We need a wheeled security patrol robot for the business parks and depots that we guard. We'll run about 100 new ones a year ourselves and pay for every repair, so it has to be quick to get back on the road. It should patrol for 8 hours at up to 2 m/s, in rain too, on an average of 200 W. It has to watch all round and take a close look in any direction from at least 1.2 m up. Visitors should be able to talk to it and use a screen. It also carries 20 kg of guard's kit under lock, in a crate 500 x 400 mm and 400 high.

It has to pass doors with 900 mm clear, fit lifts 1.4 m deep and turn round in a 4 m roadway. For our vans, keep it under 1.7 m tall and 170 kg empty. It must climb dry 15-degree loading ramps and come down wet 1:12 ramps. It must stop short of people at full speed and not hurt anyone when it backs up. One fault in the stop circuit must not defeat the stop buttons. The docks are already bought: 48 V, 10 A, two sprung fingers 12 mm thick, 90 mm apart, 187 mm above the floor, reaching out 120 mm. They line up within 15 mm sideways.

One technician should be able to change the battery on site with hand tools in 15 minutes. This is a mid-priced machine: cost counts, but downtime costs us more. We have milling, turning, welding, sheet metal, painting and assembly in house. Our suppliers do castings, forgings, extrusions, plastic forming and moulding, printing, rubber, springs, plating and circuit boards.

## Design

**What the ramps and corners ask**

Adding up the parts gives about 148 kg empty, 18 kg over my first budget. With 20 kg of kit I therefore size for 168 kg, or 1,650 N. I estimate the centre of mass at 440 mm above the floor and 45 mm ahead of the middle.

On a 15-degree ramp, gravity and 2% rolling resistance take about 460 N. At a tyre radius of 135 mm that is 31 N m on each of two driven wheels. Climbing puts about 60% of the weight on the rear axle, so rear drive needs a friction of 0.46, which dry concrete gives.

The first choice is how to turn. Four driven wheels that skid would be simple. With a 580 wheelbase and friction of 0.8, though, they must overcome 1,650 x 0.8 x 0.29 = 380 N m of scrub. That is about 40 N m per wheel, more than the ramp takes, and it wears tyres that the operator pays for. I steer the front wheels and drive the rear ones. At 35 degrees on the inner wheel the body sweeps a circle of about 3.2 m.

A turn at full lock and 2 m/s pulls about 0.4 g. The 640 track tips at 320/440 = 0.73 g, so a tall head is acceptable.

**Layout**

The battery is the heaviest single item at 15 kg, so it lies across the floor. An electronics tray sits above it, and both leave through one side panel. The alternative is to load the battery from above, but the locker and torso stand there. The torso is at the front with the screen, a 16-line lidar in its waist and a camera head on top. The locker fills the rest of the deck.

**Running gear**

Each rear wheel is a bought geared hub motor with encoder and spring-applied brake, 30 N m rated and 100 peak. The ramp slightly exceeds the rated torque but takes under a third of the peak; the motor's maker must say for how long it may. Its speed of 850 degrees/s gives 14.8 x 0.135 = 2.0 m/s.

A steering servo with a planetary reducer works two tie rods. For a contact patch 60 mm wide, turning both standing front wheels takes about 16 N m. They have no brakes and roll round their kingpins, so the 70 mm offset adds only about 1 N m. The servo gives 30 rated and 50 peak.

Double wishbones give 40 mm of wheel travel. The dampers act at 65 mm on 100 mm arms. Their springs are 40 N/mm in front and 30 behind, and are pressed 14 mm at ride height. They carry 2 x 364 + 2 x 273 = 1,270 N, close to the 1,300 N of the sprung mass with half the payload.

All eight wishbones are one part, milled from 22 mm aluminium 6061, so the operator stocks a single spare. Eight hundred a year would also support a casting, but its bores would still need machining. Plastic bushes turn on hardened and tempered steel sleeves clamped by M8 bolts. Wear therefore stays in cheap parts and out of the frame.

**Frame and skins**

Four 4 mm laser-cut bulkheads stand across 25 mm square tubes. Each pair holds one axle's inner pivots, so their position comes from the cut plates and a welding jig. A bent-tube frame would need a bracket at every pivot. End plates in S355 carry the bumpers, and gussets lead the thrust into the tubes.

The large covers are vacuum-formed ABS; at 100 a year, injection tools of this size have too few parts to pay for them. Over 25 K the shell moves about 1.0 mm at its outer screws, 500 mm from the middle (500 x 80e-6 x 25). Its 14 mm holes sit over 10 mm nut heads and leave 2 mm each way. The locker is welded from 2 mm aluminium sheet on a 3 mm floor. Small housings and ducts are printed. The dome is blown in polycarbonate, because it closes in below its widest point.

**The head**

A stepper with a 4:1 belt turns the head and is rated at 1.1 N m there. About 2.7 kg at a 110 mm radius, brought to 60 degrees/s in 0.2 s, needs 0.17 N m plus seal drag. Two sealed bearings with centres 40.5 apart carry it. A 100 N push at the head's middle puts about 470 N on the upper one. A slip ring allows endless rotation. A worm gear motor tilts the zoom camera from -20 to +45 degrees and holds it without power.

**Stopping**

Only the rear wheels brake, and braking downhill unloads them. On a wet 1:12 ramp with friction of 0.4, about 0.45 m/s² is left. From 2 m/s that takes 4.4 m plus 0.3 m of delay. The low scanner's longest field is 5 m, and it is switched to shorter ones as the robot slows. A slightly more slippery ramp would use up that field, so the robot comes down ramps at no more than 1 m/s.

In reverse I limit the speed to 0.2 m/s. On wet level ground it stops in 30 mm of delay and 8 mm of braking, and the rear foam gives 55 mm after it trips. This foam makes the tail long. It stands 32 mm higher than the front bumper to clear the foot of a ramp.

Both stop buttons feed two channels into a bought safety controller. It removes drive torque, opens two contactors in series and lets the spring brakes close.

**Cables, air and water**

The harness runs in two bundles through grommets in the bulkheads, up through a collar in the deck and behind the lidar. The collar stands 35 mm high, so water on the deck stays out. The wheel leads hang in slack loops below split glands. Two fans draw air over a weir that holds back rain. At an estimated 55 m³/h, 90 W warms the closed bay by 5 K.

**Building and repairing it**

The frame is welded and coated first. Then come suspension, steering, bay walls, wheels, skirt and bumpers. The shell drops over, the tray slides in from the side, the deck closes the top and the battery follows. Torso, head and locker go on last.

Six screws open the side panel and two free the battery. Eight free the torso's front cover for the lidar, belt and pan driver.

**Check against the brief**

- Endurance: to be tested. A new pack gives 48 x 40 / 200 = 9.6 h if the average stays at 200 W. The listed units draw about 139 W and rolling at 2 m/s takes 66 W more before losses, so steady full speed exceeds that. The patrol's mean speed must be asked of the buyer.
- Speed: to be tested. It is 2.0 m/s by calculation, with no margin for soft tyres.
- Doors: met, 767 mm with wheels straight and about 820 at full lock, of 900.
- Lift and height: met, 1,225 long over both bumpers and 1,500 tall, of 1,400 and 1,700.
- Turning: met, about 3.2 m of 4.
- Camera height: met, 1,385 mm for at least 1,200.
- Watching and talking: provided for by four fixed cameras, the turning zoom camera, touch screen, microphones and speakers; coverage and speech to be tested.
- Mass: met by calculation at about 148 kg of 170; to be weighed.
- Locker: met for size, with a clear opening of about 540 x 490 beside the hinge. The 20 kg load is to be tested.
- 15-degree climb: to be tested. The motors exceed their rating slightly, and the laden tail clears the ramp's foot by an estimated 3 mm. Stiffer rear springs or a higher rear bar must be worked out to widen that.
- Wet 1:12 descent and stop at 2 m/s: to be tested. On the ramp 2 m/s would need 4.7 m from a 5 m field, and 5.3 m at a friction of 0.38, so the robot comes down at no more than 1 m/s. That takes 4.4/4 + 0.3/2 = 1.25 m of the 3.2 m field used at that speed.
- Reversing: to be tested. The foam gives 55 mm, and backing down a wet 1:12 ramp at 0.25 m/s would need about 58 mm. At 0.2 m/s it needs 38 x 0.8 + 20 x 0.8² = 43 mm there, and 38 mm on level ground.
- Stop circuit with one fault: provided for by two channels; to be tested.
- Docking: met for reach and sideways. The contacts sit at 187 mm, 90 apart, and the fingers need 105 mm of their 120 mm reach over the rear foam. Sideways the contacts allow 26 mm for the 15. Height isn't shown: they allow 7 mm, and 10 kg more or less kit takes about 4. Tyre sag and wear must be added, and may call for taller contacts.
- Battery change in 15 minutes: to be tested.
- Quick repair: missed for steering servo, dampers and fans, which lie under locker, torso and deck. Missed too for the two upper wishbones on the right: their bolts need 140 mm to come out and have 109 mm before the wheel house, which the shell keeps in.
- Rain: to be tested. The bay is vented and the locker door has no seal, so I claim no IP rating.
- Cost: not costed; parts and work must be priced before release.

Some weak spots remain. The robot must not come down the 15-degree ramp: even in the dry, at a friction of 0.8, its rear brakes hold only about 0.17 of its weight against a pull of 0.26. Its controls bar that descent, with such ramps marked as one-way in the map, so a patrol that climbs one needs a 1:12 ramp to come back by. It can't climb a 40 mm kerb from standstill, because that takes about 950 N and the rear tyres grip with about 560. The front safety edge is only 15 mm deep, so it is a last resort behind the scanner. That has no stated safety rating, so one that has must be chosen. Steering servo, dampers, fans and the right upper wishbones come out only with locker, torso and deck off, which makes those repairs expensive. They need access of their own: an opening for each in shell or deck, a way out past the frame and room for the tools are still to be worked out.

The model that follows has no such access yet. It must be in before release, and the slower descent and the slower reverse must be tested on a wet 1:12 ramp.

design.py (build123d, millimetres) builds the pieces and their assembly, and ends with product, the parts list, where each made piece names the folder of its shop programs. Its other words: bodies: what moves as one, the first standing still; joins: how the copies of a body hold; joints: a tree, each at 0 in the pose drawn; stops: copies that meet at the end of a range; loops: pins that close a linkage; couples: gears, screws, belts and cables; rolls: how it runs on the floor; springs: their two ends; cables: drawn only; order: each copy with the way it comes from, and how far; show: about six seconds of the product at work; along: threaded on before the wire is fixed; carries: the load of its use; yearly: how many are made in a year; spec: the ratings, loads, sizes and flows of such a product; drives: what moves each axis; tools: tool points with their payload. Part 1 of 6:

FILE: design.py
"""Four-wheeled security patrol robot. It looks toward -y; its left is +x. The origin lies on the floor midway between the axles."""

import math
from functools import cache

from build123d import *


# ---------------------------------------------------------------- sizes
CLEAR = {3: 3.4, 4: 4.5, 5: 5.5, 6: 6.6, 8: 9}  # clearance holes by thread
PITCH = {3: 0.5, 4: 0.7, 5: 0.8, 6: 1, 8: 1.25, 10: 1.5, 12: 1.75, 16: 2, 20: 2.5}
GLUE, PRESS = 0.1, 0.02  # bond line; interference at bearing seats
TAPPING_PILOT = 2.3  # for 2.9 screws in plastic
EDGE_BREAK = 0.4  # the chamfer on those cut edges of box, door, side plates, service panel, bars, bulkheads and recess trays that a hand meets; they are drawn square

# Wheels
AXLE_Y, TRACK, TYRE_R, TYRE_W = 290, 640, 135, 105
BEAD_R, RIM_W, RIM_DISC = 76, 86, 4  # 6 inch rim
WHEEL_FACE_X = 346  # where the rim is screwed on
WHEEL_PCD, WHEEL_SCREWS, WHEEL_PILOT = 84, 5, 60
RIM_HOLES, RIM_HOLE, VALVE_R, VALVE_D, VALVE_BACK = 106, 22, 59, 7, 10  # the bent valve looks out through one of the rim's holes

# Base shell, skirt and deck
BASE_W, BASE_L, BASE_R, SKIN = 730, 1100, 140, 3.5  # the rear half mirrors the front
SHELL_Z, SHELL_TOP, SHELL_DRAFT, SHELL_EDGE = 167, 481, 1, 15
SHELL_OPENING = (624, 1000, 92)  # under the deck
ARCH_R = 165
RECESS_W, RECESS_TOP, RECESS_R = 356, 204, 30
SKIRT_Z, SKIRT_TOP, SKIRT_EDGE, SKIRT_DRAFT = 92.5, 166, 70, 3
WELL_X, WELL_HALF = (97, 185), (82, 176)  # the skirt's openings for arms and for tyres at full lock
DECK_Z, DECK_TOP, DECK_LIP, DECK_DRAFT, DECK_EDGE = 466, 514, 1, 6, 16
PLINTH_TOP, FLARE_X, FLARE_R = 587, 235, 95
PLINTH_BACK, PLINTH_DRAFT, PLINTH_EDGE = -480, 8, 12
HARNESS_Y, HARNESS_HOLE, UPSTAND, UPSTAND_T = -286, (116, 32), 35, 3  # a collar keeps the deck's water out of the hole
BAND_Z, BAND_TOP, BAND_T, BAND_WRAP, BAND_R = 386, 464, 2, 53, 45
REAR_BAND_RETURN, REAR_BAND_R = 25, 20  # the rear band runs right round the corners, onto the sides
LAMP_X, LAMP_Z, LAMP_RIM, LAMP_LENS = 126, 430, (138, 44), (116, 22)
LAMP_BODY, LAMP_STUDS = (108, 26), 124
CAMERA_D, CAMERA_RIM, FRONT_CAMERA_Z, SIDE_CAMERA_Z = 24, 44, 428, 413
PROBE, PROBE_PITCH, PROBE_BOSS = (52, 27, 8), 26, 10
FRONT_PROBE_Z, CORNER_PROBE_Z, SIDE_PROBE_Z, CORNER_PROBE_ANGLE = 245, 217, 205, 54
POD, POD_MID, POD_TILT, POD_FLARE = (30, 57), 6.5, 10, 25  # the wedge that aims a probe upward, and flares into the shell
REAR_SWITCH_X, REAR_Z, SWITCH_HOLE, SWITCH_WINDOW = (130, -110, -180), 425, 22.3, 42  # stop button, main switch and brake release, beside the rear camera
VENT, VENT_PITCH, VENTS, VENT_Z = (170, 8), 16, 5, 315  # the air comes in by slots at the rear
BAFFLE_W, BAFFLE_Z, BAFFLE_T, BAFFLE_EAR = 184, (294, 388), 2.5, (108, 335)  # a closed box leads it from the slots to the fans: inside sizes, and its screws
WEIR_Y, WEIR_TOP, WEIR_WEEP = 504, 358, (12, 4)  # the air climbs over this wall and leaves the rain behind
VENT_GASKET, VENT_GAP = (10, 10), 7.3  # foam between box and shell: width and free thickness, and the room that it has
BUMPER_W, BUMPER_H, BUMPER_D, BUMPER_Z = 496, 27, 15, 118.5
BAR_Y, BAR_T, POST_X, POST_D, POST_SLOT_Y = -549, 10, 150, 16, -529  # the steel behind the bumper
REAR_BAR_FLAT, REAR_BAR_WING, REAR_BAR_SWEEP, REAR_BAR_BEND = 270, 98, 35, 12  # the rear bar sweeps round the corners, behind the tyres
REAR_BAR_RISE, REAR_BAR_BACK = 32, 4  # it stands higher than the front bar, so its foam clears the floor at the foot of a ramp, and further out, clear of the skirt
LUG_R, LUG_ROOT = 12, 6  # two lugs reach down from it to the posts
REAR_BUMPER_W, REAR_BUMPER_H, REAR_BUMPER_D, REAR_BUMPER_R, REAR_BUMPER_TAPER = 716, 36, 88, 60, 5  # deep foam that gives while the robot stops
EDGE_LEAD_X, EDGE_LEAD_Z, EDGE_NOTCH = 120, 128, (10, 7)  # a bumper's lead is laid into a notch of its bar
PANEL_HALF, PANEL_TOP, PANEL_R, PANEL_T, PANEL_GAP = 250, 452, 10, 3, 1.5  # the far side opens, for the electronics tray and the battery
PANEL_LAP, PANEL_FRAME_T, PANEL_SCREWS = 18, 4, [(s * y, z) for s in (-1, 1) for y, z in ((240, 320), (240, 442), (80, 442))]
FRAME_BOND = 2  # elastic polyurethane between the panel's frame and the shell: 40 K move each end by 0.7
PANEL_SEAL, PANEL_SEAL_GAP = 2, 1.7  # rubber under the panel, free and squeezed

# Frame
PLATE, TUBE, TUBE_WALL, TUBE_R, NOTCH_PLAY = 4, 25, 3, 3, 0.3
RIVET_HOLE, RIVET_HEAD, RIVET_THREAD = 9, (10, SKIN), (4.7, 11.2)  # M6 rivet nuts; their heads are as high as a skin is thick, so the screws clamp steel
SKIN_HOLE, SKIN_WASHER = 14, (22, 1.6)  # a skin floats by 2 each way: 1 for 25 K of heat, 1 for the frame and the trim
CLINCH_HOLE = 8.7  # for M6 clinch nuts
SILL_X, SILL_Z, END_Y = 70, SKIRT_Z + SKIN, 470
SHELL_RAIL_X, SHELL_RAIL_Z, SHELL_RAIL_Y = 325, SHELL_TOP - SKIN, 400
DECK_RAIL_X, DECK_RAIL_Z = 100, DECK_TOP - SKIN
BULKHEAD_GAP = 112
INNER_BULKHEAD_Y = AXLE_Y - BULKHEAD_GAP / 2 - PLATE  # the face toward the middle
SKIRT_SCREW_Y, SHELL_SCREW_Y = (-420, -140, 140, 420), (-380, 0, 380)
FOOT_SCREW_Y, BOX_SCREW_Y = (-450, -325), (-180, 80, 340)
OUTRIGGER_T, OUTRIGGER_FOOT, OUTRIGGER_TIP, OUTRIGGER_SCREW = 3, (288, 40), (360, 174), (268, 22)  # carries the skirt's side and the battery tray, and backs the shell
GUSSET_Z, GUSSET_T, GUSSET_L, PIVOT_LOBE = 104, 3, 100, 20  # gussets lead the lower pivots' and the bumpers' thrust into the sills
BRACE_W, BRACE_T = 30, DECK_RAIL_X - SILL_X - TUBE  # a diagonal from sill to deck rail in each end bay
LANE_X, LANE_Z, LANE_HOLE, LANE_BUNDLE = 45, 484, 36, 22  # the harness runs in two laced bundles through grommets in the bulkheads
GLAND_Z, GLAND_PLATE, GLAND_D, GLAND_LEADS = 290, (200, 2), 32, ((-3.5, 12), (7, 4))  # split glands grip each hub motor's two leads: offset and diameter
GUARD_X, GUARD_W, GUARD_Z, GUARD_T, GUARD_FLAT, GUARD_FLAP, GUARD_ANGLE = 311, 74, 320, 2, 72, 110, 30  # mudguards keep the tyres' spray out of the end bays
BAY_T, BAY_BEND, BAY_GAP, BAY_PLAY = 1.2, 1.5, 2.5, 0.3  # wheel houses and partitions close the bay of battery and electronics; their edges stay clear of the floating skins
HOUSE_ROOF_SCREWS, HOUSE_WALL_SCREW = (40, 140), (232, 186)  # into the ledge, by x, and into the battery tray's flange
PARTITION_TOP, PARTITION_SCREWS = (462, 492), [(s * x, z) for s in (-1, 1) for x, z in ((150, 440), (300, 385))]  # under the harness, and over the bulkhead's side windows
LEDGE_BEAD = 6  # a partition leaves this room for the weld on the ledge's top and ends
OUTLET, OUTLET_AT, OUTLETS = (110, 10), (-70, 372), 6  # the air leaves through the front partition, beside the computer
PROBE_LEAD_AT = (336, 345)  # the probes' bus passes the front partition in grommets
WASHER = (18, 6.4, 1.6)  # ISO 7093, M6
CABLE_HOLE, LEAD_HOLE, RECESS_SCREW_X, RECESS_MID_Z = 21, 18, 140, 187  # an M12 plug, 15 across, passes before the slit grommet goes in
FAN, FAN_T, FAN_PITCH, FAN_BORE, FAN_X, FAN_Z = 80, 25, 71.5, 76, 41, 335
DUCT, DUCT_Z, DUCT_KNEE, DUCT_T, DUCT_FLANGE = (104, 100, 25), 371, 360, 2, 5  # from the fans through both rear bulkheads into the bay: width, height and corner outside
RECESS_TRAY, RECESS_T = (370, 69, 44), 2
SCANNER_Y, SCANNER_SCREW_X = -508, 20
CONTACT_BLOCK, CONTACT, CONTACT_X, CONTACT_SCREW_X, CONTACT_SINK = (170, 44, 37), (64, 26, 3), 45, 25, 6
BATTERY, BATTERY_EAR, BATTERY_SCREWS = (480, 210, 117), (-258, 298, 150, 4), [(286, s * 60) for s in (-1, 1)]  # its base plate: from and to x, width, thickness
BATTERY_HANDLE = (100, 32, 40)  # width, reach and height
BATTERY_PORTS, BATTERY_PORT_Z = (("B", -65), ("S", -18), ("V", 8), ("C", 62)), 85  # kind and y of its sockets: power, data, brake release, charge
BATTERY_TRAY, BATTERY_TRAY_T, BATTERY_STAND = (500, 224, 18), 3, 200  # the pack slides out level, over the skirt and under the equipment tray
LEDGE, TRAY_Z, TRAY, TRAY_T, TRAY_SCREWS = (300, 26), 300, (540, 452, 28), 3, (120, 432)

# Sockets by kind, each with a mouth of its own: outside, mouth, and the room that its plug needs
SOCKETS = {
    "S": ((12,), (9,), 22),  # M12, signals and small motors to 4 A
    "M": ((23,), (19,), 36),  # M23, a hub motor's phases to 50 A and its sensors
    "T": ((16,), (6,), 30),  # M6 terminal for a ring lug under a boot, 150 A
    "A": ((8,), (6.2,), 14),  # M8, A-coded: 24 V, 3 A
    "N": ((8,), (5.8,), 14),  # M8, B-coded: CAN
    "D": ((8,), (5.4,), 14),  # M8, D-coded: Ethernet with its power
    "R": ((6.4,), (4.6,), 19),  # SMA, for an aerial's lead
    "H": ((18, 9), (14, 4.6), 22),  # HDMI
    "E": ((16, 14), (12, 8), 19),  # RJ45
    "U": ((16, 9), (12.4, 4.8), 19),  # USB
    "P": ((14, 10), (10, 6), 19),  # 12 V, 20 A
    "Q": ((12, 12), (8, 8), 19),  # 24 V, 10 A
    "V": ((16, 9), (11, 5.5), 19),  # 48 V, 20 A
    "B": ((46, 22), (41, 17), 50),  # two-pole battery plug, 120 A
    "C": ((36, 16), (31, 11), 40)}  # two-pole charge plug, 50 A
SOCKET_H, SOCKET_DEPTH = 10, 4

# Units on the tray: x, y, size, the pitch of their M4 screws, and their rows of sockets
COMPUTER = (-150, -115, (200, 150, 62), (170, 120), "EUUUUUUPH")
NETWORK = (-205, 40, (100, 70, 28), (70, 0), "EEEEV EEEEE")
ROUTER = (-205, 150, (100, 64, 26), (70, 0), "EP RR")
IMU = (0, 0, (44, 44, 22), (30, 0), "U")
WHEEL_DRIVER = (172, 155, (164, 106, 40), (140, 80), "TTMM SSS")
CONVERTER_12 = (50, -160, (100, 74, 32), (80, 0), "PV")
CONVERTER_24 = (185, -160, (100, 74, 32), (80, 0), "QV")
FUSE_BOX = (150, -65, (140, 64, 34), (120, 0), "VVV TTTT")
BRANCH_FUSES = (54, 138, (50, 110, 30), (0, 90), "PP PP QQ QV VP")
CONTACTORS = [(x, 25, (80, 56, 58), (68, 0), "TT S") for x in (205, 110)]
PRECHARGE = (125, 78, (50, 26, 16), (38, 0), "V")
SAFETY = (-92, 15, (100, 76, 45), (80, 0), "QQSS SSSS SSSS")
TRAY_UNITS = (COMPUTER, NETWORK, ROUTER, IMU, WHEEL_DRIVER, CONVERTER_12, CONVERTER_24, FUSE_BOX, BRANCH_FUSES, *CONTACTORS, PRECHARGE, SAFETY)
BOARD_AT, BOARD, BOARD_R, STANDOFF = (-45, 120), (130, 100, 1.6), 3, 10
BOARD_HOLES = [(x, y) for x in (-60, 0, 60) for y in (-45, 45)]
STANDOFFS = [(BOARD_AT[0] + x, BOARD_AT[1] + y) for x, y in BOARD_HOLES]
BOARD_PORTS = {"rear probe": (-32, 36), "fans": (-12, 36), "drive bus": (10, 36), "battery": (28, 36), "supply": (48, 36),
               "probes": (-48, -36), "computer": (-30, -36), "safety": (-10, -36), "torso bus": (12, -36), "lamps": (30, -36)}

PIVOT_X, LOWER_Z, UPPER_Z, ARM_L, ARM_SWING = 115, 90, 200, 100, 11.5
ARM_T, BUSH_D, BUSH_L, BUSH_FLANGE = 22, 16, 12, 1
SLEEVE_D, SLEEVE_FIT, PIN_HOLE, INNER_PIN_L, OUTER_PIN_L = 14, 0.05, 8.4, 140, 75  # each pivot's M8 bolt, at 20 N m, clamps a steel sleeve, on which the bushes turn
END_PLAY, BENT_PLAY, ARM_PLAY = 0.1, 0.3, 0.2  # a side: of an upright on its sleeve, in a bent fork, of an arm on its long sleeve
UPRIGHT_T, UPRIGHT_EYE, FORK_W, FORK_LEAD_IN = 30, 13, 60, 1.5
M8_WASHER = (16, 8.4, 1.6)  # ISO 7089
SHIM = (22, PIN_HOLE, 0.5)  # an inner sleeve goes in free between the welded bulkheads; then a shim, picked from 0.2 to 0.8, is slid in at each end
SLEEVE_PLAY = 0.1  # what is then left at a sleeve's two ends together, also in a fork; the bolt draws it shut
INNER_SLEEVE_L, OUTER_SLEEVE_L = BULKHEAD_GAP - 2 * SHIM[2] - SLEEVE_PLAY, UPRIGHT_T + 2 * (BUSH_FLANGE + END_PLAY)
ARM_HALF, FORK_GAP = INNER_SLEEVE_L / 2 - BUSH_FLANGE - ARM_PLAY, OUTER_SLEEVE_L + SLEEVE_PLAY
DAMPER_ARM, DAMPER_L, DAMPER_LEAN, DAMPER_EYE = 65, 150, 5, 32
DAMPER_TOP = (PIVOT_X + DAMPER_ARM - DAMPER_L * math.sin(math.radians(DAMPER_LEAN)), UPPER_Z + DAMPER_L * math.cos(math.radians(DAMPER_LEAN)))
SPRING_SEATS, SPRING_D, SPRING_WIRE, PISTON = (24, 126), 40, 5, (96, 104)
DAMPER_MOUTH, BUMP_D, BUMP_GIVE = 66, 22, 4  # the bump rubber gives this much before the piston meets its chamber's end

# Steering and hubs
KINGPIN_X, KINGPIN_D, KINGPIN_BUSH, KINGPIN_FLANGE, KINGPIN_L = 250, 12, 18, 3, 70
KINGPIN_THREAD, KINGPIN_RELIEF, KINGPIN_WASHER = 16, (7.7, 3.7), (25, 10.5, 4)  # ISO 7379; the washer keeps the nut off the relief
KNUCKLE_T, KNUCKLE_BEND, KNUCKLE_W, KNUCKLE_OUT = 6, 8, 56, 33
KNUCKLE_WAIST = (-6, 24, 10)  # x, y and radius of the hollow at the arm's root; the arm meets the upright, its stop, only beyond full lock
BOSS_H, BOSS_NOSE = KINGPIN_L - 2 * (KNUCKLE_T + KINGPIN_FLANGE + BENT_PLAY), 14
STEER_ARM, ACKERMANN, PITMAN_X, STEER = 115, 35, 16, 28.5  # the inner wheel turns 35 degrees, the outer 25
BALL_W, BALL_SPACER, ROD_END_L, ROD_END_THREAD = 12, 5, 36, 16
PITMAN_TOP, PITMAN_T = TYRE_R + KINGPIN_L / 2, 8
BALL_Z = PITMAN_TOP + BALL_SPACER + BALL_W / 2
TIE_SPAN = KINGPIN_X - ACKERMANN - PITMAN_X
SERVO_Z, SERVO_PILOT, SERVO_PCD, SERVO_H = 188, 64, 79, 200
OUTPUT_D, OUTPUT_PCD, OUTPUT_SCREWS, OUTPUT_PILOT = 40, 31.5, 6, 20  # the gearbox's output flange, on the 31.5 circle of ISO 9409-1
STUB_X, STUB_FLANGE, STUB_SCREWS, STUB_PILOT = KINGPIN_X + KNUCKLE_OUT, 6, 28, 12
WHEEL_BEARING, WHEEL_BEARING_X = (20, 47, 14), (301, 329)  # 6204
HUB_X, HUB_FLANGE, CIRCLIP_GROOVE = 296.5, 12, (49.5, 1.85)  # DIN 472, 47
MOTOR_AXLE, MOTOR_FLATS, TORQUE_T, TORQUE_ARM, TORQUE_THREAD = 20, 14, 8, 32, 14  # a solid axle
MOTOR_BOSS, MOTOR_STEP, MOTOR_LEADS = 64, (104, 20), (25, -22)  # its two leads leave the fixed boss either side of the upright; the step leaves room for the valve

# Torso
TORSO_Z, TORSO_Y, TORSO_HALF, TORSO_LEAN, TORSO_TAPER, TORSO_WALL = 672, -534, 139, 4, 2, 3
TORSO_DRAFT = 1.2  # the cover's sides open toward the neck, to leave the tool
TORSO_EDGE, BROW_R, SHOULDER_Z, SHOULDER_SLOPE = 26, 60, 1223, 12
TORSO_BACK, TORSO_BACK_R = -255, 50
HOOD_Z, COVER_RETURN, HOOD_HOLE, HOOD_LIP = 1155, 30, 78, 10
COLLAR_LAP, COLLAR_GAP = 6, 1.5  # the cover draws out forward from under the neck's collar
HOOD_SEAM, HOOD_SEAL, HOOD_LEDGE = 0.6, 8, (8.7, 11.2)  # a square foam strip seals the seam; it lies on the cap's ledge, so far under the outside
HOOD_UPSTAND, NECK_GROOVE = (85, 1237.5), 1.5  # the cap's upstand round the pan housing, and its play in the neck's groove
NECK_Y, NECK_D, NECK_TOP, COLLAR_D, COLLAR_H = -335, 110, 1268.5, 140, 22
SCREEN_Z, BEZEL, SCREEN = 885.5, (194, 314, 3), (162, 286)
PAD_H, PAD_RIM, PAD_SLOPE, PAD_R = 3, 2, 35, 5  # screen and depth camera stand on raised pads
KICK_H, KICK_ANGLE, KICK_R = 14, 24, 30  # the cover's lower edge sweeps out over the lidar
DISPLAY_BODY, VESA, CLAMP_T = (182, 300, 26), 75, 2  # VESA 75
DISPLAY_PORTS = {"P": (-75, -95), "H": (75, -120), "U": (75, -95)}  # on its back: supply, video and touch
# The cover's outside lies on the tool; its inside comes as the sheet thins, 2 to 3.5 at the front, and only foam and thick bonds meet it
SCREEN_GASKET, SCREEN_GAP = 2, 1.4  # foam under the bezel, free and squeezed
CLAMP_PAD, CLAMP_PAD_Y, CLAMP_GAP, CLAMP_RIB = (100, 16, 8), 175, 5.5, (256, 14)  # the clamp's feet press on the wall through two foam pads; two flanges keep it stiff
BLOCK_BOND = 1  # a bed of polyurethane, which fills what the wall lacks; a jig holds the blocks, from the cover's outside, while it cures
DEPTH_Z, DEPTH_CAMERA, DEPTH_SCREW_X, DEPTH_SCREW_Y = 1112, (160, 24, 46), 50, -465
MIC_Z, MIC_PITCH, MICS, MIC_HOLE = 1080, 33.5, 6, 3
SIDE_T, SIDE_PLAY, SIDE_FLANGE = 3, 0.2, 74
SHELF_T, SHELF_BEND, SHELF_FLANGE, SHELF_FRONT, SHELF_BACK = 4, 4.5, 28, -475, -306
TOP_SHELF_Z = DEPTH_Z + DEPTH_CAMERA[1] / 2 + SHELF_T
SHELF_SCREW_Y, SHELF_SCREW_DROP = (-460, -325), 19
FOOT_FLANGE, MAST_SCREW_Y, MAST_SCREW_Z = 40, (-462, -390, -319), 538  # three M6 a side stand the torso on its foot
BLOCK_Z, BLOCK_H, BLOCK_FOOT, BLOCK_SCREW = range(713, 1005, 97), 30, 2, 34  # a row of screws holds the cover by its bonded blocks
BACK_T, BACK_SCREW_Z, BACK_SCREW_IN, CAP_SCREW = 4, (560, 830, 1130), 61, (20, 1174)
SPEAKER_AT, SPEAKER_PITCH, LOUVRE, LOUVRE_PITCH, LOUVRES = (-400, 1065), 53, (40, 3), 6, 10
STOP_Z = 1078  # on the torso's back
PAN_DRIVER, AMPLIFIER, EAR_T = (0, 940, (120, 56, 24), (0, 66), "SSNASQ"), (0, 760, (90, 60, 22), (0, 70), "SUQS"), 2  # on the back plate, by x and z
CLIP_X, CLIP_Z, CLIP, CLIP_TAB = 72, (680, 870), (25, 20, 15), 20  # P-clips hold the torso's two bundles: outside, bore, width
CLIP_BUNDLE, COLLAR_X = 12, 38
AERIAL_AT, AERIAL, AERIAL_STUD = (85, -365), (14, 80), (10, 12)  # two aerials stand on the top shelf, above the side plates, under the plastic shoulder
SIDE_CLIP_Y, SIDE_CLIP_Z = -380, (728, 980)
SIDE_CLIP, SIDE_CLIP_TAB = (8, 4, 10), 12  # they hold the P-clips of an aerial's lead
LIDAR_Y, LIDAR_D, LIDAR_H, LIDAR_WINDOW, LIDAR_DOWELS, DOWEL_HOLE = -450, 104, 77, (18, 56), 88, 3.97
LIDAR_PIN, DIAMOND_HEAD, DIAMOND_LAND, DIAMOND_FLANK = (4, 12), 3.99, 0.8, 30  # a round dowel places the lidar and a diamond pin aims it, so their distance may be off by 0.15
LINER_T, LINER_BACK, LINER_BACK_HALF, LINER_RETURN = 3, -385, 60, -507  # the niche behind the lidar
LINER_SCREW = (108, -445)

# Box
BOX_HALF, BOX_FRONT, BOX_TOP, BOX_T, BOX_FLOOR, BOX_GAP = 326, -385, 1051, 2, 3, 1.5
LOBE_R, LOBE_INNER_R, BAY_HALF = 95, 70, 147
BAY_BACK, BOX_BACK, BOX_BACK_R = -245, 500, 80
DOOR_Y, DOOR_Z, DOOR_GAP, DOOR_FLANGE = (-220, 383), (534, 1032), 2, 22
HINGE_AT, HINGE_ROD, HINGE_BORE, HINGE_PLAY, HINGE_PLUG = (-316, -200), 6, 6.3, 0.5, 8
HINGE_BOSS_W, HINGE_BOSS = 16, DOOR_Z[0] - HINGE_PLAY - DECK_TOP - BOX_FLOOR
JAMB, JAMB_FOOT, JAMB_Y, TONGUE_T = (20, 3), 30, -225, 4  # the jamb stiffens the edge that the open door meets
LOCK_Y, LOCK_Z, LOCK_PLATE, LOCK_BARREL, LOCK_SCREWS = 352, 818, (30, 108, 4), 20, (-30, -75)
WEEP_X, WEEP = 180, (16, 4)  # slots drain the floor through the rear wall
STRIKE_T, STRIKE, STRIKE_LAP, STRIKE_NOTCH = 3, (36, 40), 18, (12, 100)  # an angle behind the door's free edge, notched for the tongue

# Head
HEAD_R, HEAD_MID, HEAD_TOP, HEAD_FULLNESS, HEAD_UNDER, DOME_T = 155.5, 1383, 1500, 2.3, 120, 3
BOWL_Z, SEAM_Z, SEAM_R, SEAM_GAP, BOWL_FLAT, BOWL_T = 1270, 1309, 131, 1, 40, 2.5
DOME_SCREW_R, DOME_SCREWS, DOME_ACCESS, DRAIN_X, DRAIN_D = 111, 6, 6.5, 60, 3  # the bowl's holes, for the dome's screws and for water
HEAD_PLATE_Z, HEAD_PLATE_T, HEAD_PLATE_R = 1302, 4, 117
HEAD_DRIVER = (0, 76, (80, 34, 14), (48, 0), "SNAS")  # from the pan axis
DOME_RING_ARC = 110  # the ring goes into the dome in three lengths
HUB_D, HUB_SKIRT, HUB_PILOT, BOWL_PCD, HEAD_DOWEL = 50, (68, 76, 1256), 6, 60, (3, 10)  # the hub's skirt drips outside the neck's upstand
NECK_FLOOR, NECK_UPSTAND, NECK_DRAIN, NECK_DRAIN_TURN = 1243, (47, 1262), 5, 100  # the drains lie so far round from the back, downhill of the shoulder's seam

# Pan and tilt
PAN_BEARING, PAN_SPACER, HOUSING_TOP, HOUSING_D, HOUSING_PILOT, HOUSING_PCD = (30, 47, 9), 30, 1238, 68, 46, 57  # 61906
PAN_SHAFT_Z, PAN_HEAD_D, PAN_SHOULDER, PAN_PCD, PAN_THREAD = 1090, 38, 34, 29, 10
PAN_BORE = 16  # in shaft and head plate: the head's three leads of 4 have M8 plugs, 10 across, and the last plug passes beside two leads
LOWER_BEARING, PAN_RELIEF, PAN_GROOVE, PULLEY_BORE, DOG = (25, 47, 12), 0.2, (23.9, 1.3), 22, (3.5, 2.5)  # 6005, DIN 471; each ring passes freely up to its own seat
PAN_CIRCLIP = (1.2, 3, 4.4, 2, 4)  # thickness, back, lug, pliers' hole and gap
BELT_Z, BELT_W, BELT_PITCH, SMALL_PULLEY, LARGE_PULLEY, BELT_CENTRES = 1111, 10, 2, 20, 80, 87.92  # GT2, 140 teeth
PULLEY_HALF, SMALL_HUB, LARGE_HUB = BELT_W / 2 + 1.5, (16, 6), (46, 12)
STEPPER_Y, STEPPER_L, STEPPER_PITCH, STEPPER_PILOT = NECK_Y - BELT_CENTRES, 48, 31, 22  # NEMA 17
BRIDGE_Z, BRIDGE_T, BRIDGE_HALF, BRIDGE_SCREW_X, SLIP_RING_D, SLIP_RING_SCREWS = 1083, 3, 40, 64, 25, 34
HOME_X, HOME_Z, HOME_L = LARGE_HUB[0] / 2 + 2.5, BELT_Z - PULLEY_HALF - LARGE_HUB[1] / 2, 34  # the sensor's face is 1 from the pulley's steel set screw and 2.5 from its hub
STEPPER_LEAD_X = 60
TILT_Z, YOKE_X, YOKE_T, YOKE_SCREW = 1385, 38, 2.5, (56, 28)
TILT_SCREWS = [(y, z) for y in (-9, 9) for z in (-25, 8)]
ZOOM, ZOOM_PORT_Y, CRADLE_TOP, TILT_SET_X = (48, 92, 56), 30, 12, 29.5
TILT_PIN, TILT_PIN_L, TILT_PIN_X, TILT_BUSH, TILT_RANGE, ENCODER_T = 10, 20, 26.5, 12, (-20, 45), 18
TILT_STOP_R, TILT_STOP_D, TILT_STOP_L, TILT_OVERRUN = 15, 4, 12, 3  # a pin in an arc of the bracket stops the camera just beyond its range


# ---------------------------------------------------------------- drawing helpers
ON = (Align.CENTER, Align.CENTER, Align.MIN)
UNDER = (Align.CENTER, Align.CENTER, Align.MAX)
UP, DOWN, LEFT, RIGHT, FRONT, REAR = (0, 0, 1), (0, 0, -1), (1, 0, 0), (-1, 0, 0), (0, -1, 0), (0, 1, 0)
SIDES = (-1, 1)


def tan(degrees):
    return math.tan(math.radians(degrees))


def sin(degrees):
    return math.sin(math.radians(degrees))


def cos(degrees):
    return math.cos(math.radians(degrees))


def at(point, way=UP):
    """The place at point whose z axis points along way."""
    return Plane(point, x_dir=(0, 1, 0) if abs(way[0]) > 0.9 else (1, 0, 0), z_dir=way).location


def grid(across, along, x=0, y=0):
    """The corners of a screw pattern; two points if one pitch is nil."""
    return sorted({(x + i * across / 2, y + j * along / 2) for i in SIDES for j in SIDES})


def on_rails(x, ys):
    return [(side * x, y) for side in SIDES for y in ys]


def ring(diameter, count, start=0):
    return [(diameter / 2 * cos(start + 360 * k / count), diameter / 2 * sin(start + 360 * k / count)) for k in range(count)]


def profile(*corners):
    """A closed outline. A corner's third number is its radius or, if negative, its chamfer."""
    with BuildSketch() as outline:
        Polygon(*[c[:2] for c in corners], align=None)
        for x, y, size in (c for c in corners if len(c) > 2):
            corner = outline.vertices().sort_by_distance((x, y, 0))[0]
            fillet(corner, size) if size > 0 else chamfer(corner, -size)
    return outline.sketch


def symmetric(*half):
    """An outline from its half on +x."""
    return profile(*half, *[(-c[0], *c[1:]) for c in reversed(half)])


def strip(path, thickness):
    """The section of a bent sheet that lies to the left of path. A corner's third number is its inner radius."""
    points = [Vector(*p[:2]) for p in path]
    ways = [(b - a).normalized() for a, b in zip(points, points[1:])]
    near, far = [], []
    for corner, point, before, after in zip(path, points, ways[:1] + ways, ways + ways[-1:]):
        behind = point + Vector(0, 0, 1).cross(before + after) * thickness / (1 + before.dot(after))
        radii = [(r,) for r in (corner[2] + thickness, corner[2])[:: 1 if before.cross(after).Z > 0 else -1]] if len(corner) > 2 else [(), ()]
        near.append((point.X, point.Y, *radii[0]))
        far.append((behind.X, behind.Y, *radii[1]))
    return profile(*near, *far[::-1])


def drill(plane, points, diameter, depth):
    """Holes in the part being built, from plane inward."""
    with Locations(*[(plane if isinstance(plane, Location) else plane.location) * Pos(*p) for p in points]):
        Cylinder(diameter / 2, depth, align=UNDER, mode=Mode.SUBTRACT)


def tap(plane, points, size, depth):
    """Blind threads, with the core hole three pitches deeper."""
    drill(plane, points, size, depth)
    drill(plane, points, round(size - PITCH[size] + 0.01, 1), depth + 3 * PITCH[size])


def turned(*corners):
    """The body that an outline of (radius, z) sweeps about z."""
    with BuildPart() as body:
        with BuildSketch(Plane.XZ):
            add(profile(*corners))
        revolve(axis=Axis.Z)
    return body.part


def sleeve(outside, bore, length, edge=0.3):
    """A ring that stands on z = 0, with its edges broken."""
    return turned((bore / 2, 0, -edge), (outside / 2, 0, -edge), (outside / 2, length, -edge), (bore / 2, length, -edge))


# ---------------------------------------------------------------- base covers
def tub(grow, z, draft, height):
    """The base's plan, larger by grow at z, drawn in by draft over height (negative: downward)."""
    with BuildPart() as body:
        with BuildSketch(Plane.XY.offset(z)):
            RectangleRounded(BASE_W + 2 * grow, BASE_L + 2 * grow, BASE_R + grow)
        extrude(amount=height, taper=draft)
    return body.part


def shell_in(z):
    """How far the shell's face has drawn in at height z."""
    return (z - SHELL_Z) * tan(SHELL_DRAFT)


def on_shell(face, across, z):
    """A place on a flat face of the shell (0 front, 90 left, 180 rear, 270 right): z points out, y up."""
    reach = (BASE_L if face % 180 == 0 else BASE_W) / 2 - shell_in(z)
    return Rot(0, 0, face) * Pos(across, -reach, z) * Rot(90 - SHELL_DRAFT, 0, 0)


def on_corner(side, z):
    """The same on a front corner, where its probe sits."""
    centre = Pos(side * (BASE_W / 2 - BASE_R), BASE_R - BASE_L / 2, z)
    return centre * Rot(0, 0, side * CORNER_PROBE_ANGLE) * Pos(0, shell_in(z) - BASE_R, 0) * Rot(90 - SHELL_DRAFT, 0, 0)


@cache
def shell_body(inset=0, past=0):
    with BuildPart() as body:
        add(tub(past * tan(SHELL_DRAFT) - inset, SHELL_Z - past, SHELL_DRAFT, SHELL_TOP - inset - SHELL_Z + past))
        fillet(body.faces().sort_by(Axis.Z)[-1].edges(), SHELL_EDGE - inset)
    return body.part


def panel_outline(inset, low):
    return symmetric((PANEL_HALF - inset, low), (PANEL_HALF - inset, PANEL_TOP - inset, max(PANEL_R - inset, 3)))


def shell_cuts(face):
    """What is routed out of one face of the shell, seen from outside; None is the top."""
    with BuildSketch() as cuts:
        if face is None:
            RectangleRounded(*SHELL_OPENING)
            with Locations(*on_rails(SHELL_RAIL_X, SHELL_SCREW_Y)):
                Circle(SKIN_HOLE / 2)
        elif face in (0, 180):
            with Locations((0, RECESS_TOP)):
                RectangleRounded(RECESS_W, 3 * RECESS_R, RECESS_R, align=(Align.CENTER, Align.MAX))
            with Locations((0, FRONT_PROBE_Z)):
                Circle(PROBE_BOSS / 2 + 0.5)
            with Locations((0, REAR_Z if face else FRONT_CAMERA_Z)):
                Circle(CAMERA_D / 2 + 0.25)
        else:
            with Locations(*[(s * AXLE_Y, TYRE_R) for s in SIDES]):
                Circle(ARCH_R)
            with Locations((0, SIDE_CAMERA_Z)):
                Circle(CAMERA_D / 2 + 0.25)
            with Locations((0, SIDE_PROBE_Z), (on_corner(1, CORNER_PROBE_Z).position.Y * sin(face), CORNER_PROBE_Z)):
                Circle(PROBE_BOSS / 2 + 2)
        if face == 90:
            add(panel_outline(0, TYRE_R))
        if face == 0:
            with Locations(*[(s * LAMP_X, LAMP_Z) for s in SIDES]):
                SlotOverall(LAMP_BODY[0] + 1, LAMP_BODY[1] + 1)
                with Locations(*grid(LAMP_STUDS, 0)):
                    Circle(CLEAR[4] / 2)
        if face == 180:
            with Locations(*[(x, REAR_Z) for x in REAR_SWITCH_X]):
                Circle(SWITCH_HOLE / 2)
            with Locations((0, VENT_Z)), GridLocations(0, VENT_PITCH, 1, VENTS):
                SlotOverall(*VENT)
    return cuts.sketch


def shell_face(face):
    return Plane(Rot(0, 0, face) * Plane.XZ.offset((BASE_W if face % 180 else BASE_L) / 2).location)


def make_base_shell():
    with BuildPart() as shell:
        add(shell_body())
        add(shell_body(SKIN, 20), mode=Mode.SUBTRACT)
        with BuildSketch(Plane.XY.offset(SHELL_TOP)):
            add(shell_cuts(None))
        extrude(amount=-2 * SKIN, mode=Mode.SUBTRACT)
        for face in (0, 90, 180, 270):
            with BuildSketch(shell_face(face)):
                add(shell_cuts(face))
            extrude(amount=-45, mode=Mode.SUBTRACT)
    return shell.part


def make_service_panel():  # its back lies on z = 0, and y is the height above the floor
    with BuildPart() as panel:
        with BuildSketch():
            add(panel_outline(PANEL_GAP, SHELL_Z))
            with Locations(*grid(2 * AXLE_Y, 0, y=TYRE_R)):
                Circle(ARCH_R, mode=Mode.SUBTRACT)
        extrude(amount=PANEL_T)
        face = Plane.XY.offset(PANEL_T)
        drill(face, PANEL_SCREWS, CLEAR[4], PANEL_T)
        drill(face, [(0, SIDE_CAMERA_Z)], CAMERA_D + 0.5, PANEL_T)
        drill(face, [(0, SIDE_PROBE_Z)], PROBE_BOSS + 4, PANEL_T)
    return panel.part


FRAME_LOW = TYRE_R + ARCH_R + 8


def frame_outline():
    return symmetric((PANEL_HALF + PANEL_LAP, FRAME_LOW, 3), (PANEL_HALF + PANEL_LAP, SHELL_TOP - SHELL_EDGE - 2, 3))


def make_panel_frame():  # bonded behind the shell's opening, in the panel's coordinates
    with BuildPart() as frame:
        with BuildSketch(Plane.XY.offset(-PANEL_SEAL_GAP)):
            add(frame_outline())
            add(panel_outline(PANEL_LAP, FRAME_LOW), mode=Mode.SUBTRACT)
        extrude(amount=-PANEL_FRAME_T)
        drill(Plane.XY.offset(-PANEL_SEAL_GAP), PANEL_SCREWS, 4, PANEL_FRAME_T)
    return frame.part


def make_frame_bond():
    with BuildPart() as bed:
        with BuildSketch(Plane.XY.offset(-PANEL_SEAL_GAP)):
            add(frame_outline())
            add(panel_outline(0, FRAME_LOW), mode=Mode.SUBTRACT)
        extrude(amount=FRAME_BOND)
    return bed.part


def make_panel_seal():  # on the frame, drawn at its free thickness
    with BuildPart() as seal:
        with BuildSketch(Plane.XY.offset(-PANEL_SEAL_GAP)):
            add(panel_outline(PANEL_GAP, FRAME_LOW))
            add(panel_outline(PANEL_LAP, FRAME_LOW), mode=Mode.SUBTRACT)
            with Locations(*PANEL_SCREWS):
                Circle(CLEAR[4] / 2, mode=Mode.SUBTRACT)
        extrude(amount=PANEL_SEAL)
    return seal.part


@cache
def skirt_body(inset=0, past=0):
    with BuildPart() as body:
        add(tub(past * tan(SKIRT_DRAFT) - inset, SKIRT_TOP + past, SKIRT_DRAFT, SKIRT_Z + inset - SKIRT_TOP - past))
        fillet(body.faces().sort_by(Axis.Z)[0].edges(), SKIRT_EDGE - inset)
    return body.part


SKIRT_SCREWS = on_rails(SILL_X, SKIRT_SCREW_Y) + [(s * OUTRIGGER_SCREW[0], s * OUTRIGGER_SCREW[1]) for s in (1, -1)]


def skirt_cuts():
    (inner, outer), (narrow, wide), far = WELL_X, WELL_HALF, BASE_W / 2 + 30
    well = profile((inner, -narrow, 10), (outer, -narrow, 10), (outer, -wide, 30), (far, -wide), (far, wide), (outer, wide, 30), (outer, narrow, 10), (inner, narrow, 10))
    with BuildSketch() as cuts:
        with Locations(*[Pos(0, s * AXLE_Y) * Rot(0, 0, turn) for s in SIDES for turn in (0, 180)]):
            add(well)
        with Locations(*[(-s * POST_X, s * POST_SLOT_Y) for s in SIDES]):  # each bumper's posts pass here
            RectangleRounded(POST_D + 4, 28, 8)
        with Locations(*[(s * (POST_X + EDGE_LEAD_X) / 2, s * POST_SLOT_Y) for s in SIDES]):  # one of them with the edge's lead
            RectangleRounded(POST_X - EDGE_LEAD_X + POST_D + 4, 28, 8)
        with Locations(*SKIRT_SCREWS):
            Circle(SKIN_HOLE / 2)
    return cuts.sketch


def make_skirt():
    with BuildPart() as skirt:
        add(skirt_body())
        add(skirt_body(SKIN, 20), mode=Mode.SUBTRACT)
        with BuildSketch(Plane.XY.offset(SKIRT_Z)):
            add(skirt_cuts())
        extrude(amount=SKIRT_TOP - SKIRT_Z, mode=Mode.SUBTRACT)
    return skirt.part


@cache
def deck_body(inset=0, past=0):
    """The deck with the plinth that flares up at its front."""
    top, crest, radius = DECK_TOP - inset, PLINTH_TOP + 10 + past / 4, FLARE_R + inset
    neck = FLARE_X - math.sqrt(radius**2 - (top + radius - crest) ** 2)
    with BuildPart() as plinth:
        with BuildSketch(Plane.XZ.offset(BASE_L / 2 + 20)):
            with BuildLine():
                Polyline((0, crest), (neck, crest))
                RadiusArc((neck, crest), (FLARE_X, top), -radius)
                Polyline((FLARE_X, top), (FLARE_X, DECK_Z), (0, DECK_Z))
                mirror(about=Plane.YZ)
            make_face()
        extrude(amount=-BASE_L / 4)
        split(bisect_by=Plane((0, PLINTH_BACK - inset / cos(PLINTH_DRAFT), DECK_TOP), z_dir=(0, cos(PLINTH_DRAFT), sin(PLINTH_DRAFT))), keep=Keep.BOTTOM)
        fillet([e for e in plinth.faces().sort_by(Axis.Y)[-1].edges() if e.geom_type != GeomType.LINE], PLINTH_EDGE - inset)
    with BuildPart() as body:
        with Locations((0, 0, top)):
            Box(2 * BASE_W, 2 * BASE_L, 200, align=UNDER)
        add(plinth.part)
        add(tub(DECK_LIP + past * tan(DECK_DRAFT) - inset / cos(DECK_DRAFT), DECK_Z - past, DECK_DRAFT, 200), mode=Mode.INTERSECT)
        rim = [e for e in body.edges() if top - 0.1 < e.center().Z < crest - 1 and (abs(e.center().X) > FLARE_X + 1 or abs(e.center().Y) > BASE_L / 2 - 20) and e.length > 12]
        fillet([e for e in rim if e.bounding_box().size.Y > 1 and e.bounding_box().size.Z < 1 or e.center().Y > 0][:1], DECK_EDGE - inset)
    return body.part


def deck_cuts():
    with BuildSketch() as cuts:
        with Locations((0, HARNESS_Y)):
            SlotOverall(*HARNESS_HOLE)
        with Locations(*on_rails(DECK_RAIL_X, FOOT_SCREW_Y + BOX_SCREW_Y)):
            Circle(SKIN_HOLE / 2)
    return cuts.sketch


def make_deck():
    with BuildPart() as deck:
        add(deck_body())
        add(deck_body(SKIN, 20), mode=Mode.SUBTRACT)
        split(bisect_by=Plane.XY.offset(PLINTH_TOP - 0.4), keep=Keep.BOTTOM)
        with BuildSketch(Plane.XY.offset(DECK_TOP)):
            add(deck_cuts())
        extrude(amount=-2 * SKIN, mode=Mode.SUBTRACT)
    return deck.part


def make_lamp_band():
    """Its back lies on y = 0, its lower edge on z = 0."""
    height, flat, radius = BAND_TOP - BAND_Z, BASE_W / 2 - BASE_R, BASE_R - shell_in(BAND_Z) + GLUE
    corner, reach = flat + radius * tan(BAND_WRAP / 2), radius * tan(BAND_WRAP / 2) + 4
    tip = (corner + reach * cos(BAND_WRAP), reach * sin(BAND_WRAP))
    with BuildPart() as band:
        with BuildSketch():
            add(strip([tip, (corner, 0, radius), (-corner, 0, radius), (-tip[0], tip[1])], BAND_T))
        extrude(amount=height)
        for side in SIDES:  # the lower corners are rounded square to the sheet
            turn = side * (BAND_WRAP - 7)
            with BuildSketch(Plane(Pos(side * flat, radius) * Rot(0, 0, turn) * Plane.XZ.offset(radius - 10).location)):
                end = side * (radius * sin(7) + 2)
                add(profile((end, height + 1), (end, 0, BAND_R), (end - side * (BAND_R + 0.01), 0), (end - side * (BAND_R + 0.01), -1), (end + side * 20, -1), (end + side * 20, height + 1)))
            extrude(amount=20, mode=Mode.SUBTRACT)
        with BuildSketch(Plane.XZ):
            with Locations(*grid(2 * LAMP_X, 0, y=LAMP_Z - BAND_Z)):
                SlotOverall(LAMP_RIM[0] + 1.5, LAMP_RIM[1] + 1.5)
            with Locations((0, FRONT_CAMERA_Z - BAND_Z)):
                Circle(CAMERA_RIM / 2 + 0.75)
        extrude(amount=BAND_T, mode=Mode.SUBTRACT)
    return band.part


def make_rear_band():
    """Its back lies on y = 0, its lower edge on z = 0."""
    height, grow = BAND_TOP - BAND_Z, 2 * GLUE - shell_in(BAND_Z)
    half, radius = BASE_W / 2 + grow, BASE_R + grow
    tip = radius + REAR_BAND_RETURN
    with BuildPart() as band:
        with BuildSketch():
            add(strip([(half, tip), (half, 0, radius), (-half, 0, radius), (-half, tip)], BAND_T))
        extrude(amount=height)
        fillet(band.edges().filter_by(Axis.X).group_by(Axis.Y)[-1].group_by(Axis.Z)[0], REAR_BAND_R)
        drill(Plane.XZ.offset(BAND_T), [(0, REAR_Z - BAND_Z)], CAMERA_RIM + 1.5, BAND_T)
        drill(Plane.XZ.offset(BAND_T), [(x, REAR_Z - BAND_Z) for x in REAR_SWITCH_X], SWITCH_WINDOW, BAND_T)
    return band.part


VENT_SILL = VENT_Z - (VENTS - 1) / 2 * VENT_PITCH - VENT[1] / 2
BAFFLE_RIM = on_shell(180, 0, VENT_SILL) * Pos(0, 0, -SKIN - VENT_GAP)  # where the gasket lies: z points at the shell, y up from the lowest slot's sill


def baffle_mouth(grow):
    return symmetric((BAFFLE_W / 2 + grow, -grow), (BAFFLE_W / 2 + grow, BAFFLE_Z[1] - VENT_SILL + grow))

def make_vent_baffle():
    """A box from the end plate to the shell: the air climbs over its weir to the fans, and its floor drains through the lowest slot."""
    plate, half, rim, (low, high) = END_Y + PLATE, BAFFLE_W / 2, Plane(BAFFLE_RIM), BAFFLE_Z
    floor = lambda y: low + (VENT_SILL - low) * (y - plate) / (rim.origin.Y - plate)
    room = lambda grow: profile((plate, low - grow), (rim.origin.Y, VENT_SILL - grow), (rim.origin.Y + 1, VENT_SILL - grow), (rim.origin.Y + 1, high + grow), (plate, high + grow))
    with BuildPart() as baffle:
        with BuildSketch(Plane.YZ):
            add(room(BAFFLE_T))
        extrude(amount=half + BAFFLE_T, both=True)
        split(bisect_by=rim, keep=Keep.BOTTOM)
        with BuildSketch(rim):
            add(baffle_mouth(VENT_GASKET[0]))
        extrude(amount=-BAFFLE_T)
        with BuildSketch(Plane.XZ.offset(-plate)):
            with Locations((0, BAFFLE_EAR[1])):
                RectangleRounded(2 * BAFFLE_EAR[0] + 16, 40, 6)
            with Locations(*grid(2 * BAFFLE_EAR[0], 0, y=BAFFLE_EAR[1])):
                Circle(CLEAR[4] / 2, mode=Mode.SUBTRACT)
        extrude(amount=-PLATE)
        with BuildSketch(Plane.YZ):
            add(room(0))
            add(profile((WEIR_Y, VENT_SILL), (WEIR_Y + BAFFLE_T, VENT_SILL), (WEIR_Y + BAFFLE_T, WEIR_TOP), (WEIR_Y, WEIR_TOP)), mode=Mode.SUBTRACT)
        extrude(amount=half, both=True, mode=Mode.SUBTRACT)
        with BuildSketch(Plane.YZ):
            add(profile(*[(y, floor(y) + rise) for y, rise in ((WEIR_Y, 0), (WEIR_Y + BAFFLE_T, 0), (WEIR_Y + BAFFLE_T, WEIR_WEEP[1]), (WEIR_Y, WEIR_WEEP[1]))]))
        extrude(amount=WEIR_WEEP[0] / 2, both=True, mode=Mode.SUBTRACT)
    return baffle.part


def make_vent_gasket():  # drawn at its free thickness
    with BuildPart() as gasket:
        with BuildSketch() as flat:
            add(baffle_mouth(VENT_GASKET[0]))
            add(baffle_mouth(0), mode=Mode.SUBTRACT)
            fillet(flat.vertices(), 1)
        extrude(amount=VENT_GASKET[1])
    return gasket.part


FAN_SCREWS = [p for side in SIDES for p in grid(FAN_PITCH, FAN_PITCH, side * FAN_X, FAN_Z)]
INNER_FAN_SCREWS, OUTER_FAN_SCREWS = FAN_SCREWS[2:6], FAN_SCREWS[:2] + FAN_SCREWS[6:]


def duct_section(grow, mode=Mode.ADD):
    """The duct's square end, in the sketch being built."""
    with Locations((0, DUCT_Z)):
        RectangleRounded(DUCT[0] + 2 * grow, DUCT[1] + 2 * grow, DUCT[2] + grow, mode=mode)


def make_air_duct():
    """Its flange is screwed on the fans, and its mouth lies in the rear partition."""
    fans, width = Plane.XZ.offset(FAN_T - END_Y), 2 * FAN_X + FAN
    root, knee = fans.offset(DUCT_FLANGE), Plane.XZ.offset(-DUCT_KNEE)
    with BuildPart() as duct:
        with BuildSketch(fans):
            with Locations((0, FAN_Z)):
                RectangleRounded(width, FAN + 2 * DUCT_T, 4)
        extrude(amount=DUCT_FLANGE)
        for inset, mode in ((0, Mode.ADD), (DUCT_T, Mode.SUBTRACT)):
            with BuildSketch(root) as oval, Locations((0, FAN_Z)):
                RectangleRounded(width - 2 * inset, FAN - 2 * inset, FAN / 2 - 2 - inset)
            with BuildSketch(knee) as square:
                duct_section(-inset)
            loft(mode=mode)
            extrude(oval.sketch, amount=-DUCT_FLANGE, mode=mode)
            extrude(square.sketch, amount=DUCT_KNEE - INNER_BULKHEAD_Y + 2 * BAY_T, mode=mode)
        drill(root, OUTER_FAN_SCREWS, CLEAR[4], DUCT_FLANGE)
        drill(root, INNER_FAN_SCREWS, 8, DUCT_FLANGE)
    return duct.part


def make_harness_collar():
    """Its flange lies on z = 0, its spigot in the deck's hole."""
    with BuildPart() as collar:
        for grow, low, high, mode in ((-2 * GLUE, -SKIN, UPSTAND, Mode.ADD), (UPSTAND_T, 0, UPSTAND_T, Mode.ADD), (-UPSTAND_T, -SKIN, UPSTAND, Mode.SUBTRACT)):
            with BuildSketch(Plane.XY.offset(low)):
                SlotOverall(HARNESS_HOLE[0] + 2 * grow, HARNESS_HOLE[1] + 2 * grow)
            extrude(amount=high - low, mode=mode)
    return collar.part


def pod(hollow):
    """The wedge under a probe, on z = 0; hollow is the radius of the corner that it sits on."""
    face, sink = Pos(0, 0, POD_MID) * Rot(-POD_TILT, 0, 0), 0.6 if hollow else 0  # on a corner its thin edges are blunt, and cement fills them out
    flare = (POD_MID + POD[1] / 2 * sin(POD_TILT) + sink) * tan(POD_FLARE)
    with BuildPart() as wedge:
        with BuildSketch(Plane.XY.offset(-sink)):
            SlotOverall(POD[1] + 2 * flare, POD[0] + 2 * flare, rotation=90)
        extrude(amount=2 * POD_MID + sink, taper=POD_FLARE)
        split(bisect_by=Plane(face), keep=Keep.BOTTOM)
        if hollow:
            with Locations((0, 0, -hollow)):
                Cylinder(hollow, 2 * POD[1], rotation=(90, 0, 0), mode=Mode.SUBTRACT)
        drill(face, [(0, 0)], PROBE_BOSS + 0.5, 3 * POD_MID)
    return wedge.part


def make_side_pod():
    return pod(0)


def make_corner_pod():
    return pod(BASE_R)


# ---------------------------------------------------------------- torso covers
def face_y(z):
    """Where the torso's front lies at height z."""
    return TORSO_Y + (z - TORSO_Z) * tan(TORSO_LEAN)


def on_face(z, behind=0):
    """A place on the torso's front, or so far behind it: z points out, y up."""
    return Pos(0, face_y(z), z) * Rot(90 - TORSO_LEAN, 0, 0) * Pos(0, 0, -behind)


def on_shoulder(above=0):
    """The sloping top of the torso, at the neck."""
    return Pos(0, NECK_Y, SHOULDER_Z) * Rot(SHOULDER_SLOPE, 0, 0) * Pos(0, 0, above)


@cache
def torso_body(inset=0, past=0, draft=TORSO_DRAFT):
    low, high, half = TORSO_Z - past, HEAD_MID, TORSO_HALF + (NECK_Y - TORSO_Y - TORSO_EDGE) * tan(TORSO_DRAFT)
    kink = (on_face(TORSO_Z + KICK_H, inset) * Pos(0, -inset * tan((KICK_ANGLE - TORSO_LEAN) / 2))).position
    foot = kink.Y - (kink.Z - low) * tan(KICK_ANGLE)
    with BuildPart() as body:
        with Locations((0, TORSO_BACK - inset, low)):
            Box(3 * half, TORSO_BACK - TORSO_Y + 50, high - low, align=(Align.CENTER, Align.MAX, Align.MIN))
        for side in SIDES:
            split(bisect_by=Plane((side * (half - inset), NECK_Y, TORSO_Z), z_dir=(side, -tan(draft), tan(TORSO_TAPER))), keep=Keep.BOTTOM)
        with BuildSketch(Plane.YZ):
            add(profile((foot, low), (kink.Y, kink.Z, KICK_R + inset), (face_y(high) + inset / cos(TORSO_LEAN), high), (TORSO_BACK + 1, high), (TORSO_BACK + 1, low)))
        extrude(amount=2 * half, both=True, mode=Mode.INTERSECT)
        split(bisect_by=Plane(on_shoulder(-inset)), keep=Keep.BOTTOM)
        fillet(body.edges().filter_by(Axis.X).sort_by(Axis.Z)[-2], BROW_R - inset)
        fillet([e for e in body.edges().group_by(Axis.Y)[-1] if e.length > 400], TORSO_BACK_R - inset)
        fillet([e for e in body.edges() if e.length > 400 and e.center().Y < face_y(high) and abs(e.center().X) > 100][:1], TORSO_EDGE - inset)
    return body.part


def cover_body(inset=0, past=0):
    """The torso with the pads of screen and depth camera."""
    depth = PAD_H + 1
    with BuildPart() as body:
        add(torso_body(inset, past))
        for z, (width, height), radius in ((SCREEN_Z, BEZEL[:2], 8), (DEPTH_Z, DEPTH_CAMERA[:2], DEPTH_CAMERA[1] / 2 - 1)):
            for below in (0, depth):
                grow = PAD_RIM + below / tan(PAD_SLOPE) - inset * tan(PAD_SLOPE / 2)
                with BuildSketch(Plane(on_face(z, inset + below - PAD_H))):
                    RectangleRounded(width + 2 * grow, height + 2 * grow, radius + grow)
            loft()
            foot, face = body.edges(Select.NEW), Plane(on_face(z, inset - PAD_H))
            fillet(foot, PAD_R + inset)
            fillet(body.faces().filter_by(face).sort_by_distance(face.origin)[0].edges(), PAD_R - inset)
    return body.part


def cover_cuts(face):
    """What is routed out of the torso cover's "front", "side" or "top"."""
    with BuildSketch() as cuts:
        if face == "front":
            with Locations((0, SCREEN_Z)):
                RectangleRounded(DISPLAY_BODY[0] + 2, DISPLAY_BODY[1] + 2, 5)
            with Locations((0, DEPTH_Z)):
                SlotOverall(DEPTH_CAMERA[0] + 1.5, DEPTH_CAMERA[1] + 1.5)
            with Locations((0, MIC_Z)), GridLocations(MIC_PITCH, 0, MICS, 1):
                Circle(MIC_HOLE / 2)
        elif face == "side":
            low, back = TORSO_Z - 15, NECK_Y + 15
            add(profile((face_y(low) + COVER_RETURN, low), (back, low), (back, HOOD_Z), (face_y(HOOD_Z) + COVER_RETURN, HOOD_Z, 30)))
        else:
            with Locations((0, NECK_Y + COLLAR_LAP)):
                Circle((COLLAR_D + HOOD_SEAM) / 2)
    return cuts.sketch


def make_torso_cover():
    with BuildPart() as cover:
        add(cover_body())
        add(cover_body(TORSO_WALL, 20), mode=Mode.SUBTRACT)
        split(bisect_by=Plane.XZ.offset(HOOD_SEAM / 2 - NECK_Y))
        with BuildSketch(Plane.XZ.offset(-TORSO_Y)):
            add(cover_cuts("front"))
        extrude(amount=-50, mode=Mode.SUBTRACT)
        with BuildSketch(Plane.YZ):
            add(cover_cuts("side"))
        extrude(amount=TORSO_HALF + 5, both=True, mode=Mode.SUBTRACT)
        with BuildSketch(Plane.XY.offset(HOOD_Z)):
            add(cover_cuts("top"))
        extrude(amount=100, mode=Mode.SUBTRACT)
    return cover.part


def along_seam(behind, ahead, outer, inner):
    """A band along the cap's front edge and round its tongue: from so far behind that edge to so far ahead of it, between two depths under the outside."""
    with BuildPart() as band:
        with BuildSketch(Plane.XY.offset(HOOD_Z + HOOD_LIP)):
            for grow, mode in ((ahead, Mode.ADD), (-behind, Mode.SUBTRACT)):
                with Locations((0, NECK_Y + HOOD_SEAM / 2 - grow)):
                    Rectangle(3 * TORSO_HALF, 2 * COLLAR_D, align=(Align.CENTER, Align.MIN), mode=mode)
                with Locations((0, NECK_Y + COLLAR_LAP)):
                    Circle((COLLAR_D - HOOD_SEAM) / 2 + grow, mode=mode)
        extrude(amount=HEAD_MID - HOOD_Z)
        add(torso_body(outer, 20), mode=Mode.INTERSECT)
        add(torso_body(inner, 20), mode=Mode.SUBTRACT)
    return band.part
